We build 600 V panelboards and switch enclosures, and our fitters must join two stranded power cables to one bus bar stud.
We need a two-cable mechanical lug that goes on and comes off on site without a crimping press.

1. Volume: 100,000 a year.
2. Cables: two, copper or aluminium, each from 22 mm² (about 4 AWG, 5.9 mm across) to 177 mm² (350 kcmil, 17.3 mm across). Sizes may differ, and each must come out without loosening the other.
3. Stud: one, M8 or 5/16 in, with an 18 mm conical washer and a nut. The flat bar lies under the whole lug in some panels, and only under its bolted end in others.
4. Space: studs of neighbouring phases stand 55 mm apart and need 25 mm of air between live parts, so 30 mm wide at most. Length 85 mm at most. The insulating cover is 80 mm above the bar and must clear the lug, with cables in or out.
5. Access: tools from above only. Both cables arrive from the same end, parallel to the bar.
6. Tools: spanners, a 5/16 in hexagon key and a 250 mm wrench, pulled with up to 125 N. This must not damage the lug.
7. Current: 310 A a cable, 50 or 60 Hz, 90 °C class, with a rise of 50 K at most. Faults reach 10 kA for one second.
8. Handling: bending the cables into place puts up to 300 N, up or down, on the end where they enter.
9. Life: meets UL 486A-486B, and stays tight through years of load cycles without retightening.
10. Mass: 120 g at most.
11. Cost: 4 US dollars ex works.
12. Maker: a metal parts shop that machines, forms and plates. It has no heat treatment, and its saw cuts no slice thinner than half the width of the stock.

---

## What the panel and the fitter ask

Four load cases follow from the brief:

- Tightening: 125 N × 0.25 m = 31 N m on each clamp.
- Handling: 300 N at the cable entry, with only the bolted end supported.
- Running: 2 × 310 = 620 A through one lug.
- Fault: 10 kA for one second.

The tight limits are 30 mm of width and 120 g. They settle the layout.

## Two cables in the width of one

| Choice | Rival | Why the rival loses |
|---|---|---|
| Cables stacked | Side by side | 2 × 17.3 = 34.6 mm before any wall, over 30 |
| Stair-shaped body, each screw in its own step | Full-height block, lower screw at the foot of a deep hole | About 27 g more, so 133 g |
| One large screw a cable | Two screws of that size | Steps of at least 35 mm: 26 + 70 = 96 mm long, over 85 |
| Headless screw with a socket | Hexagon head | At 24 mm across flats it is 27.7 mm across corners, but the tall step's face is 12.5 mm from the lower screw's axis |
| Aluminium | Copper | 106 × 8.9 / 2.7 = 349 g |

The body is a stair of three levels, 76.2 mm long and 25.4 mm wide. A flat tang, 26.2 mm long and 7.6 mm thick, takes the stud. Two steps of 25 mm follow, with tops 27 and 52.5 mm above the bar. Each has a level cable bore and an upright screw, so every tool works from above and each cable has its own clamp.

## Bores, and the walls that hold the force

Both bores are 19 mm, which gives the largest cable 1.7 mm of play. Their axes lie 12.4 and 36.6 mm above the bar, which leaves 5.2 mm of metal between them. Both open at the rear face, where a 0.8 mm chamfer gathers the strands.

The lower bore runs under the tall step to the tang. Its lowest 4.7 mm ends in the tang's root, which stops the cable. The rest opens above the tang, so the fitter can see the strands. The upper bore runs right through and has no stop.

With a torque factor of 0.2, a 17.46 mm screw presses with 31 / (0.2 × 0.01746) = 8.9 kN. The two side walls carry this in tension. They are (25.4 − 19) / 2 = 3.2 mm thick, so the mean stress is 8,900 / (2 × 3.2 × 25) = 56 MPa, against a yield of about 240 MPa.

Local stress is higher. The lower floor is only 2.9 mm thick, and 2.5 mm under the screw's seat. I estimate 211 MPa there, and first yield of the lower side wall at about 36 N m. A body 30 mm wide would have thicker walls but adds 4.6 × 2,187 mm² × 2.7 g/cm³ = 27 g, which breaks the mass limit. At 25.4 mm the margin is thin and needs a torque test; fresh wax uses it up, as the check against the brief shows.

## A screw that clears 17.3 mm and closes on 5.9 mm

The screw is 11/16 in with 16 threads an inch. At 17.46 mm it is wider than the largest cable, yet narrower than the bore, so its thread does not thin the side walls at the bore's axis.

The lower roof is the tighter place. It is 5.1 mm thick, with 4.3 mm of whole thread below the countersink. To open the bore fully, the tip must rise to the roof and still leave thread engaged. The tip is therefore a shallow oval 1.2 mm high with a 0.8 mm chamfer, and full thread starts 2 mm up. That leaves 2.3 mm, or 1.5 turns, in the lower roof and 2.3 turns in the upper. A point longer than 4.3 mm would leave none.

At the other end of travel the tip stops 1.3 mm above the floor. It lands on the cone left by the tap drill. Above that cone a relief, 18 mm across and reaching 7 mm below the bore's axis, lets the thread crests run free where a tap cannot finish a thread.

The screw is 22.2 mm long. At 18 mm, no whole thread would be left in the lower roof with the screw seated.

On the largest cable the tip sinks in until the whole lower roof is engaged. Counting half the thread length as metal, the shear is 8,900 / (π × 16.4 × 4.3 × 0.5) = 80 MPa. With the screw at its seat only 3.3 mm engages, which gives 105 MPa, against a strength of about 207 MPa.

The lead angle is atan(1.59 / (π × 16.4)) = 1.8°, far below the friction angle, so the screw locks itself. Screw and body are the same alloy and expand alike. A steel screw would grow about half as much as the walls and lose pressure when hot.

## One stud for 620 A and 300 N

The stud hole is 8.4 mm, 10.3 mm from the tang's end, so an 18 mm washer sits fully on the tang. The riser is 15.9 mm from the stud's axis, which leaves room for a socket on the nut.

With only the tang supported, 300 N at the rear face gives 300 × 65.9 / (17 × 7.6² / 6) = 121 MPa beside the hole. The root, where the bore cuts in, sees about the same. A 5 mm tang would reach 279 MPa beside the hole and yield.

If all the current passes through the tang, its full section of 193 mm² carries 3.2 A/mm². At the root the bore leaves about 138 mm², or 4.5 A/mm², over less than 2 mm. In a fault that root warms by 4.0e-8 × (72.5e6)² / 2.42e6 = 87 K, with the resistivity at 20 °C; from a hot start it warms more.

A single stud holds the lug against turning by friction alone. The fitter must steady the body by its flat sides while tightening. If it still slips by 4°, its rear end swings 65.9 × sin 4° = 4.6 mm towards the next phase, which is all that the air gap has to spare. Before release the tang therefore needs a positive stop against turning, such as a pin into the bar; the buyer would have to accept a hole for it, and the tang's strength there and the pin's play have to be worked out, as two neighbours turning towards each other use up the gap's spare at 2° each.

## One profile, sliced, and two equal screws

| Piece | Count | Material | Process |
|---|---|---|---|
| Body | 1 | 6061-T6, tin plated | Extruded profile, sawn, faced, drilled, relieved, tapped, tumbled, plated |
| Wire screw | 2 | 6061-T6, tin plated | Cold headed with its socket, thread rolled, tumbled, barrel plated |

The cost aim decides both routes. The stair is one section across the whole width, so an extruded profile gives every outer face but the two sides. Milling it from a plain block would turn another 124 g into chips. The die asks for rounded corners: 0.8 mm outside, 1.2 mm in the roots.

The saw limit costs metal. Half of 76.2 mm is 38.1 mm, so each slice is cut at that width and faced to 25.4 mm, which wastes 12.7 × 2,187 mm² × 2.7 g/cm³ = 75 g.

The bores are drilled from the flat rear face before the screw holes cross them. The reliefs come next, and tapping comes last. Threads need an allowance for the tin.

At 200,000 screws a year, heading forms the socket without cutting. With no heat treatment after forming, the wire must already be T6, so each lot's sockets need a check for cracks and torque.

Tinned aluminium threads also want wax against galling, a step the shop must add. Fresh wax may raise the clamp force to about 16 kN, an estimate that the torque test must cover.

No finished parts are bought in. Stud, washer, nut and oxide inhibitor belong to the panel.

## Putting it together

Gauge the plated threads and stand the body on its base. Run the lower screw in from above, then the upper, until they stand 2.6 and 1.6 mm proud. Check that both turn freely, and pack.

On site the lower cable goes in first. The upper cable may stand out at most 3.7 mm at the front, or it meets the lower screw.

## Check against the brief

The model still lacks two changes needed before release: the tang's stop against turning, and the thicker floor and side walls.

- **Volume:** both routes suit 100,000 lugs a year; capacity is to be tested.
- **Cables:** the largest is met, with 19 mm bores. Clamping 22 mm² is to be tested: I estimate that the strands are pressed solid only 0.5 mm before the screw seats.
- **Separate removal:** met, if the upper cable is trimmed as above.
- **Stud and washer:** met, with an 8.4 mm hole and room for 18 mm.
- **Width and air gap:** width met, at 25.4 mm. The air gap is missed: it is 29.6 mm with the lugs square, but is not assured while they can turn.
- **Length:** met, at 76.2 mm.
- **Cover:** met. The upper screw's top is at 68.3 mm with its bore fully open, and the cover is at 80 mm.
- **Access and tools:** the nut and both screws are reached from above, the screws with a 5/16 in key. Steadying the body against 31 N m in the 29.6 mm gap between phases is to be tested. The screws are not captive and come out if turned too far.
- **31 N m without damage:** missed with fresh wax, by estimate. The mean wall stress is low, but at the 16 kN of fresh wax the estimate for the lower floor grows to 211 × 16 / 8.9 = 379 MPa, past yield. The lower side wall yields too, from about 8.9 × 36 / 31 = 10.3 kN. Floor and side walls must be made thicker before release, by an amount to be worked out for 16 kN and proved by the torque test; 120 − 106 = 14 g is free for it, and a wider body takes from the air gap. The test must also cover the lower thread, which with the screw at its seat would carry 105 × 16 / 8.9 = 189 MPa against about 207. The tang withstands the nut: 31 / (0.2 × 0.008) = 19.4 kN on 173 mm² under the washer is 112 MPa, below yield.
- **Temperature rise and fault:** to be tested. Loss is estimated at 8 W.
- **300 N handling:** met by calculation, at 121 MPa against a yield of about 240 MPa.
- **UL 486A-486B and load cycles:** to be tested.
- **Mass:** met, at 106 g as drawn; to be checked again with the thicker floor and side walls.
- **Cost:** not costed; the lug, with its plating and saw waste, must be priced against the 4 US dollars before release. The profile, the headed sockets and the two equal screws serve it; the 75 g of saw waste works against it.

design.py (build123d, millimetres) builds the pieces and their assembly, and ends with product, the parts list, where each made piece names the folder of its shop programs. Its other words: bodies: what moves as one, the first standing still; joints: a tree, each at 0 in the pose drawn; stops: copies that meet at the end of a range; order: each copy with the way it comes from, and how far; show: about six seconds of the product at work; stands: false if it is held, hung or bolted down; mounted: what a wall, door or bench holds; comes_out: pulls right out; part_of: the larger machine; yearly: how many are made in a year; spec: the ratings, loads, sizes and flows of such a product; tools: tool points with their payload.

FILE: design.py
"""Two-barrel stepped aluminium lug for two cables of 22 to 177 mm2 (350 kcmil)."""
from math import radians, tan

from build123d import *


# Body: a slice of a stair-shaped extrusion; x runs from the tang's end to the rear face
LENGTH, WIDTH = 76.2, 25.4
STEP_L = 25
TANG_L = LENGTH - 2 * STEP_L
TANG_H, LOWER_H, UPPER_H = 7.6, 27, 52.5
CORNER_R, ROOT_R = 0.8, 1.2

# Mounting hole: lug M8, for an M8 or 5/16 in stud
STUD_X, STUD_D, STUD_SINK_D = 10.3, 8.4, 10.2

# Bores for stranded cable to 350 kcmil (ASTM B8, 17.3 across); the lower one ends in the tang, which stops its cable
BORE_D, DRILL_POINT = 19, 140
LOWER_BORE_Z, UPPER_BORE_Z = 12.4, 36.6
LOWER_BORE_L, UPPER_BORE_L = 2 * STEP_L, STEP_L + ROOT_R  # both are open at the rear face
BORE_POINT_L = BORE_D / 2 / tan(radians(DRILL_POINT / 2))
ENTRY_CHAMFER = 0.8  # gathers the strands at the rear mouths

# Screw holes: 11/16-16 UN (ASME B1.1); holes and screws are drawn plain at the major diameter
THREAD_D, THREAD_SINK_D = 17.46, 19
PITCH, TAP_DRILL_D = 25.4 / 16, 15.9  # a lead angle of 1.8 degrees, which locks itself on the cable
LOWER_X, UPPER_X = TANG_L + STEP_L / 2, LENGTH - STEP_L / 2
THREAD_SINK_L = (THREAD_SINK_D - THREAD_D) / 2
RELIEF_D, RELIEF_PAST = 18, 7  # thread relief below the bore's axis, in which the screw's crests run free
SEAT_L = TAP_DRILL_D / 2 / tan(radians(DRILL_POINT / 2))  # the tap drill's cone is the screw's seat

# Wire screw, for a 5/16 in hexagon key (ASME B18.3)
SCREW_L, SCREW_CHAMFER = 22.2, 1.2
SCREW_FACE_D = THREAD_D - 2 * SCREW_CHAMFER
SOCKET_AF, SOCKET_DEPTH, SOCKET_SINK_D = 8, 9, 11.1
# A shallow oval point, so that the screw stays in its thread with the whole bore open
TIP_L, TIP_CHAMFER = 1.2, 0.8
POINT_L, TIP_D = TIP_L + TIP_CHAMFER, THREAD_D - 2 * TIP_CHAMFER
TIP_R = (TIP_D**2 / 4 + TIP_L**2) / (2 * TIP_L)
LOWER_PROUD, UPPER_PROUD = 2.6, 1.6  # the screws' tops above their steps, as shipped
LOWER_TURN, UPPER_TURN = 48, 54

BORES = [(LOWER_BORE_Z, LOWER_BORE_L), (UPPER_BORE_Z, UPPER_BORE_L)]
BARRELS = {"lower": (LOWER_X, LOWER_H, LOWER_BORE_Z), "upper": (UPPER_X, UPPER_H, UPPER_BORE_Z)}
SCREW_Z = {"lower": LOWER_H + LOWER_PROUD, "upper": UPPER_H + UPPER_PROUD}
STAIR = [  # x, z, corner radius
    (0, 0, CORNER_R), (LENGTH, 0, CORNER_R),
    (LENGTH, UPPER_H, CORNER_R), (LENGTH - STEP_L, UPPER_H, CORNER_R),
    (LENGTH - STEP_L, LOWER_H, ROOT_R), (TANG_L, LOWER_H, CORNER_R),
    (TANG_L, TANG_H, ROOT_R), (0, TANG_H, CORNER_R),
]


def stair_section():
    with BuildSketch() as stair:
        Polygon(*[(x, z) for x, z, _ in STAIR], align=None)
        for x, z, radius in STAIR:
            fillet(stair.vertices().sort_by_distance((x, z, 0))[0], radius)
    return stair.sketch


def make_body():
    with BuildPart() as body:
        with BuildSketch(Plane.XZ):
            add(stair_section())
        extrude(amount=WIDTH / 2, both=True)

        # Cable bores
        r = BORE_D / 2
        for z, depth in BORES:
            with BuildSketch(Plane((LENGTH, 0, z), x_dir=(1, 0, 0))):
                Polygon((0, 0), (0, r + ENTRY_CHAMFER), (-ENTRY_CHAMFER, r), (-depth, r),
                        (-depth - BORE_POINT_L, 0), align=None)
            revolve(axis=Axis((0, 0, z), (1, 0, 0)), mode=Mode.SUBTRACT)

        # Screw holes, each with its thread relief and seat
        for x, top, bore_z in BARRELS.values():
            with Locations((x, 0, top)):
                CounterSinkHole(THREAD_D / 2, THREAD_SINK_D / 2, top - bore_z, 90)
            with BuildSketch(Plane.XZ), Locations((x, bore_z)):
                Polygon((0, 0), (0, -RELIEF_PAST - SEAT_L), (TAP_DRILL_D / 2, -RELIEF_PAST),
                        (RELIEF_D / 2, -RELIEF_PAST), (RELIEF_D / 2, 0), align=None)
            revolve(axis=Axis((x, 0, 0), (0, 0, 1)), mode=Mode.SUBTRACT)

        # Mounting hole
        with Locations((STUD_X, 0, TANG_H)):
            CounterSinkHole(STUD_D / 2, STUD_SINK_D / 2, counter_sink_angle=90)
    return body.part


def make_wire_screw(diameter=THREAD_D):
    """The origin is the middle of the top face; the tip points to -z."""
    r, face_r, tip_r, sink_r = diameter / 2, SCREW_FACE_D / 2, TIP_D / 2, SOCKET_SINK_D / 2
    end = TIP_L - SCREW_L
    with BuildPart() as screw:
        with BuildSketch(Plane.XZ):
            with BuildLine():
                RadiusArc((0, -SCREW_L), (tip_r, end), -TIP_R)
                Polyline((tip_r, end), (r, end + r - tip_r), (r, face_r - r), (face_r, 0), (sink_r, 0), (0, -sink_r),
                         (0, -SCREW_L))
            make_face()
        revolve(axis=Axis.Z)
        with BuildSketch():
            RegularPolygon(SOCKET_AF / 2, 6, major_radius=False)
        extrude(amount=-SOCKET_DEPTH, mode=Mode.SUBTRACT)
    return screw.part


def unscrewed(name, tip_z):
    """Degrees that the lower or upper screw turns to bring its tip to tip_z."""
    return int((tip_z + SCREW_L - SCREW_Z[name]) / PITCH * 360)


if __name__ == "__main__":
    body, wire_screw = make_body(), make_wire_screw()
    assembly = Compound(children=[
        Location((0, 0, 0)) * body,  # Body-1
        Location((LOWER_X, 0, SCREW_Z["lower"]), (0, 0, LOWER_TURN)) * wire_screw,  # Wire screw-1
        Location((UPPER_X, 0, SCREW_Z["upper"]), (0, 0, UPPER_TURN)) * wire_screw,  # Wire screw-2
    ])

SCREWS = {"lower": "Wire screw-1", "upper": "Wire screw-2"}
# A screw runs from its seat in the empty bore until its last full thread leaves the body's
RANGES = {name: [unscrewed(name, bore_z - RELIEF_PAST - TIP_L), unscrewed(name, top - THREAD_SINK_L - POINT_L)]
          for name, (_, top, bore_z) in BARRELS.items()}

product = {
    "name": "Two-barrel aluminium mechanical lug, 350 kcmil",
    "yearly": 100000,
    "part_of": "panelboard",
    "stands": False,
    "mounted": ["Body-1"],
    "pieces": {
        # Only the full turns above each bore are listed; partial ones run on down its walls
        "Body": {"folder": "body", "material": "aluminium 6061-T6", "finish": "tin",
                 "threads": [{"male": False, "d": THREAD_D, "pitch": PITCH, "from": [x, 0, top],
                              "to": [x, 0, bore_z + BORE_D / 2]} for x, top, bore_z in BARRELS.values()]},
        # The screws are of the body's alloy, so that both expand alike
        "Wire screw": {"folder": "wire_screw", "material": "aluminium 6061-T6", "finish": "tin",
                       "threads": [{"male": True, "d": THREAD_D, "pitch": PITCH, "from": [0, 0, -SCREW_CHAMFER],
                                    "to": [0, 0, POINT_L - SCREW_L]}]},
    },
    "bodies": {"body": ["Body-1"], **{f"{name} screw": [copy] for name, copy in SCREWS.items()}},
    "joints": [{"name": name, "type": "screw", "on": "body", "moves": f"{name} screw", "at": [x, 0, top],
                "axis": [0, 0, 1], "pitch": PITCH, "range": RANGES[name], "comes_out": True}
               for name, (x, top, _) in BARRELS.items()],
    "stops": [{"joint": name, "at": RANGES[name][0], "between": [copy, "Body-1"]} for name, copy in SCREWS.items()],
    # The screws are turned in along their threads, not pushed
    "order": [{"put": ["Body-1"]},
              *[{"put": [copy], "from": [0, 0, 1], "travel": SCREW_L} for copy in SCREWS.values()]],
    "show": [{"move": {name: unscrewed(name, bore_z + BORE_D / 2) for name, (_, _, bore_z) in BARRELS.items()},
              "seconds": 2.5},
             *[{"move": {name: 0}, "seconds": 2} for name in SCREWS]],
    "spec": {
        "size": [LENGTH, WIDTH, SCREW_Z["upper"]], "grams": 106,
        # Two copper cables of 310 A; the fault current is the panel's, the loss an estimate; the whole lug is live
        "volts": 600, "amps": 620, "hz": 60, "ka": 10, "watts_lost": 8, "cooling": "AN", "ip": 0,
        "mates": [["Body-1", "lug M8", [STUD_X, 0, 0], [0, 0, -1]],
                  *[["Body-1", "cable 350 kcmil", [LENGTH, 0, z], [1, 0, 0]] for z, _ in BORES]],
        # The stud, its conical washer and its nut belong to the panelboard
        "swap": {"pull": [0, 0, 1], "grip": "Body-1", "release": "nut", "live": False, "tools": True},
        # The torque on the largest cable, which presses it with about 9 kN
        "loads": [{"joint": name, "newton_metres": 31} for name in SCREWS],
    },
}
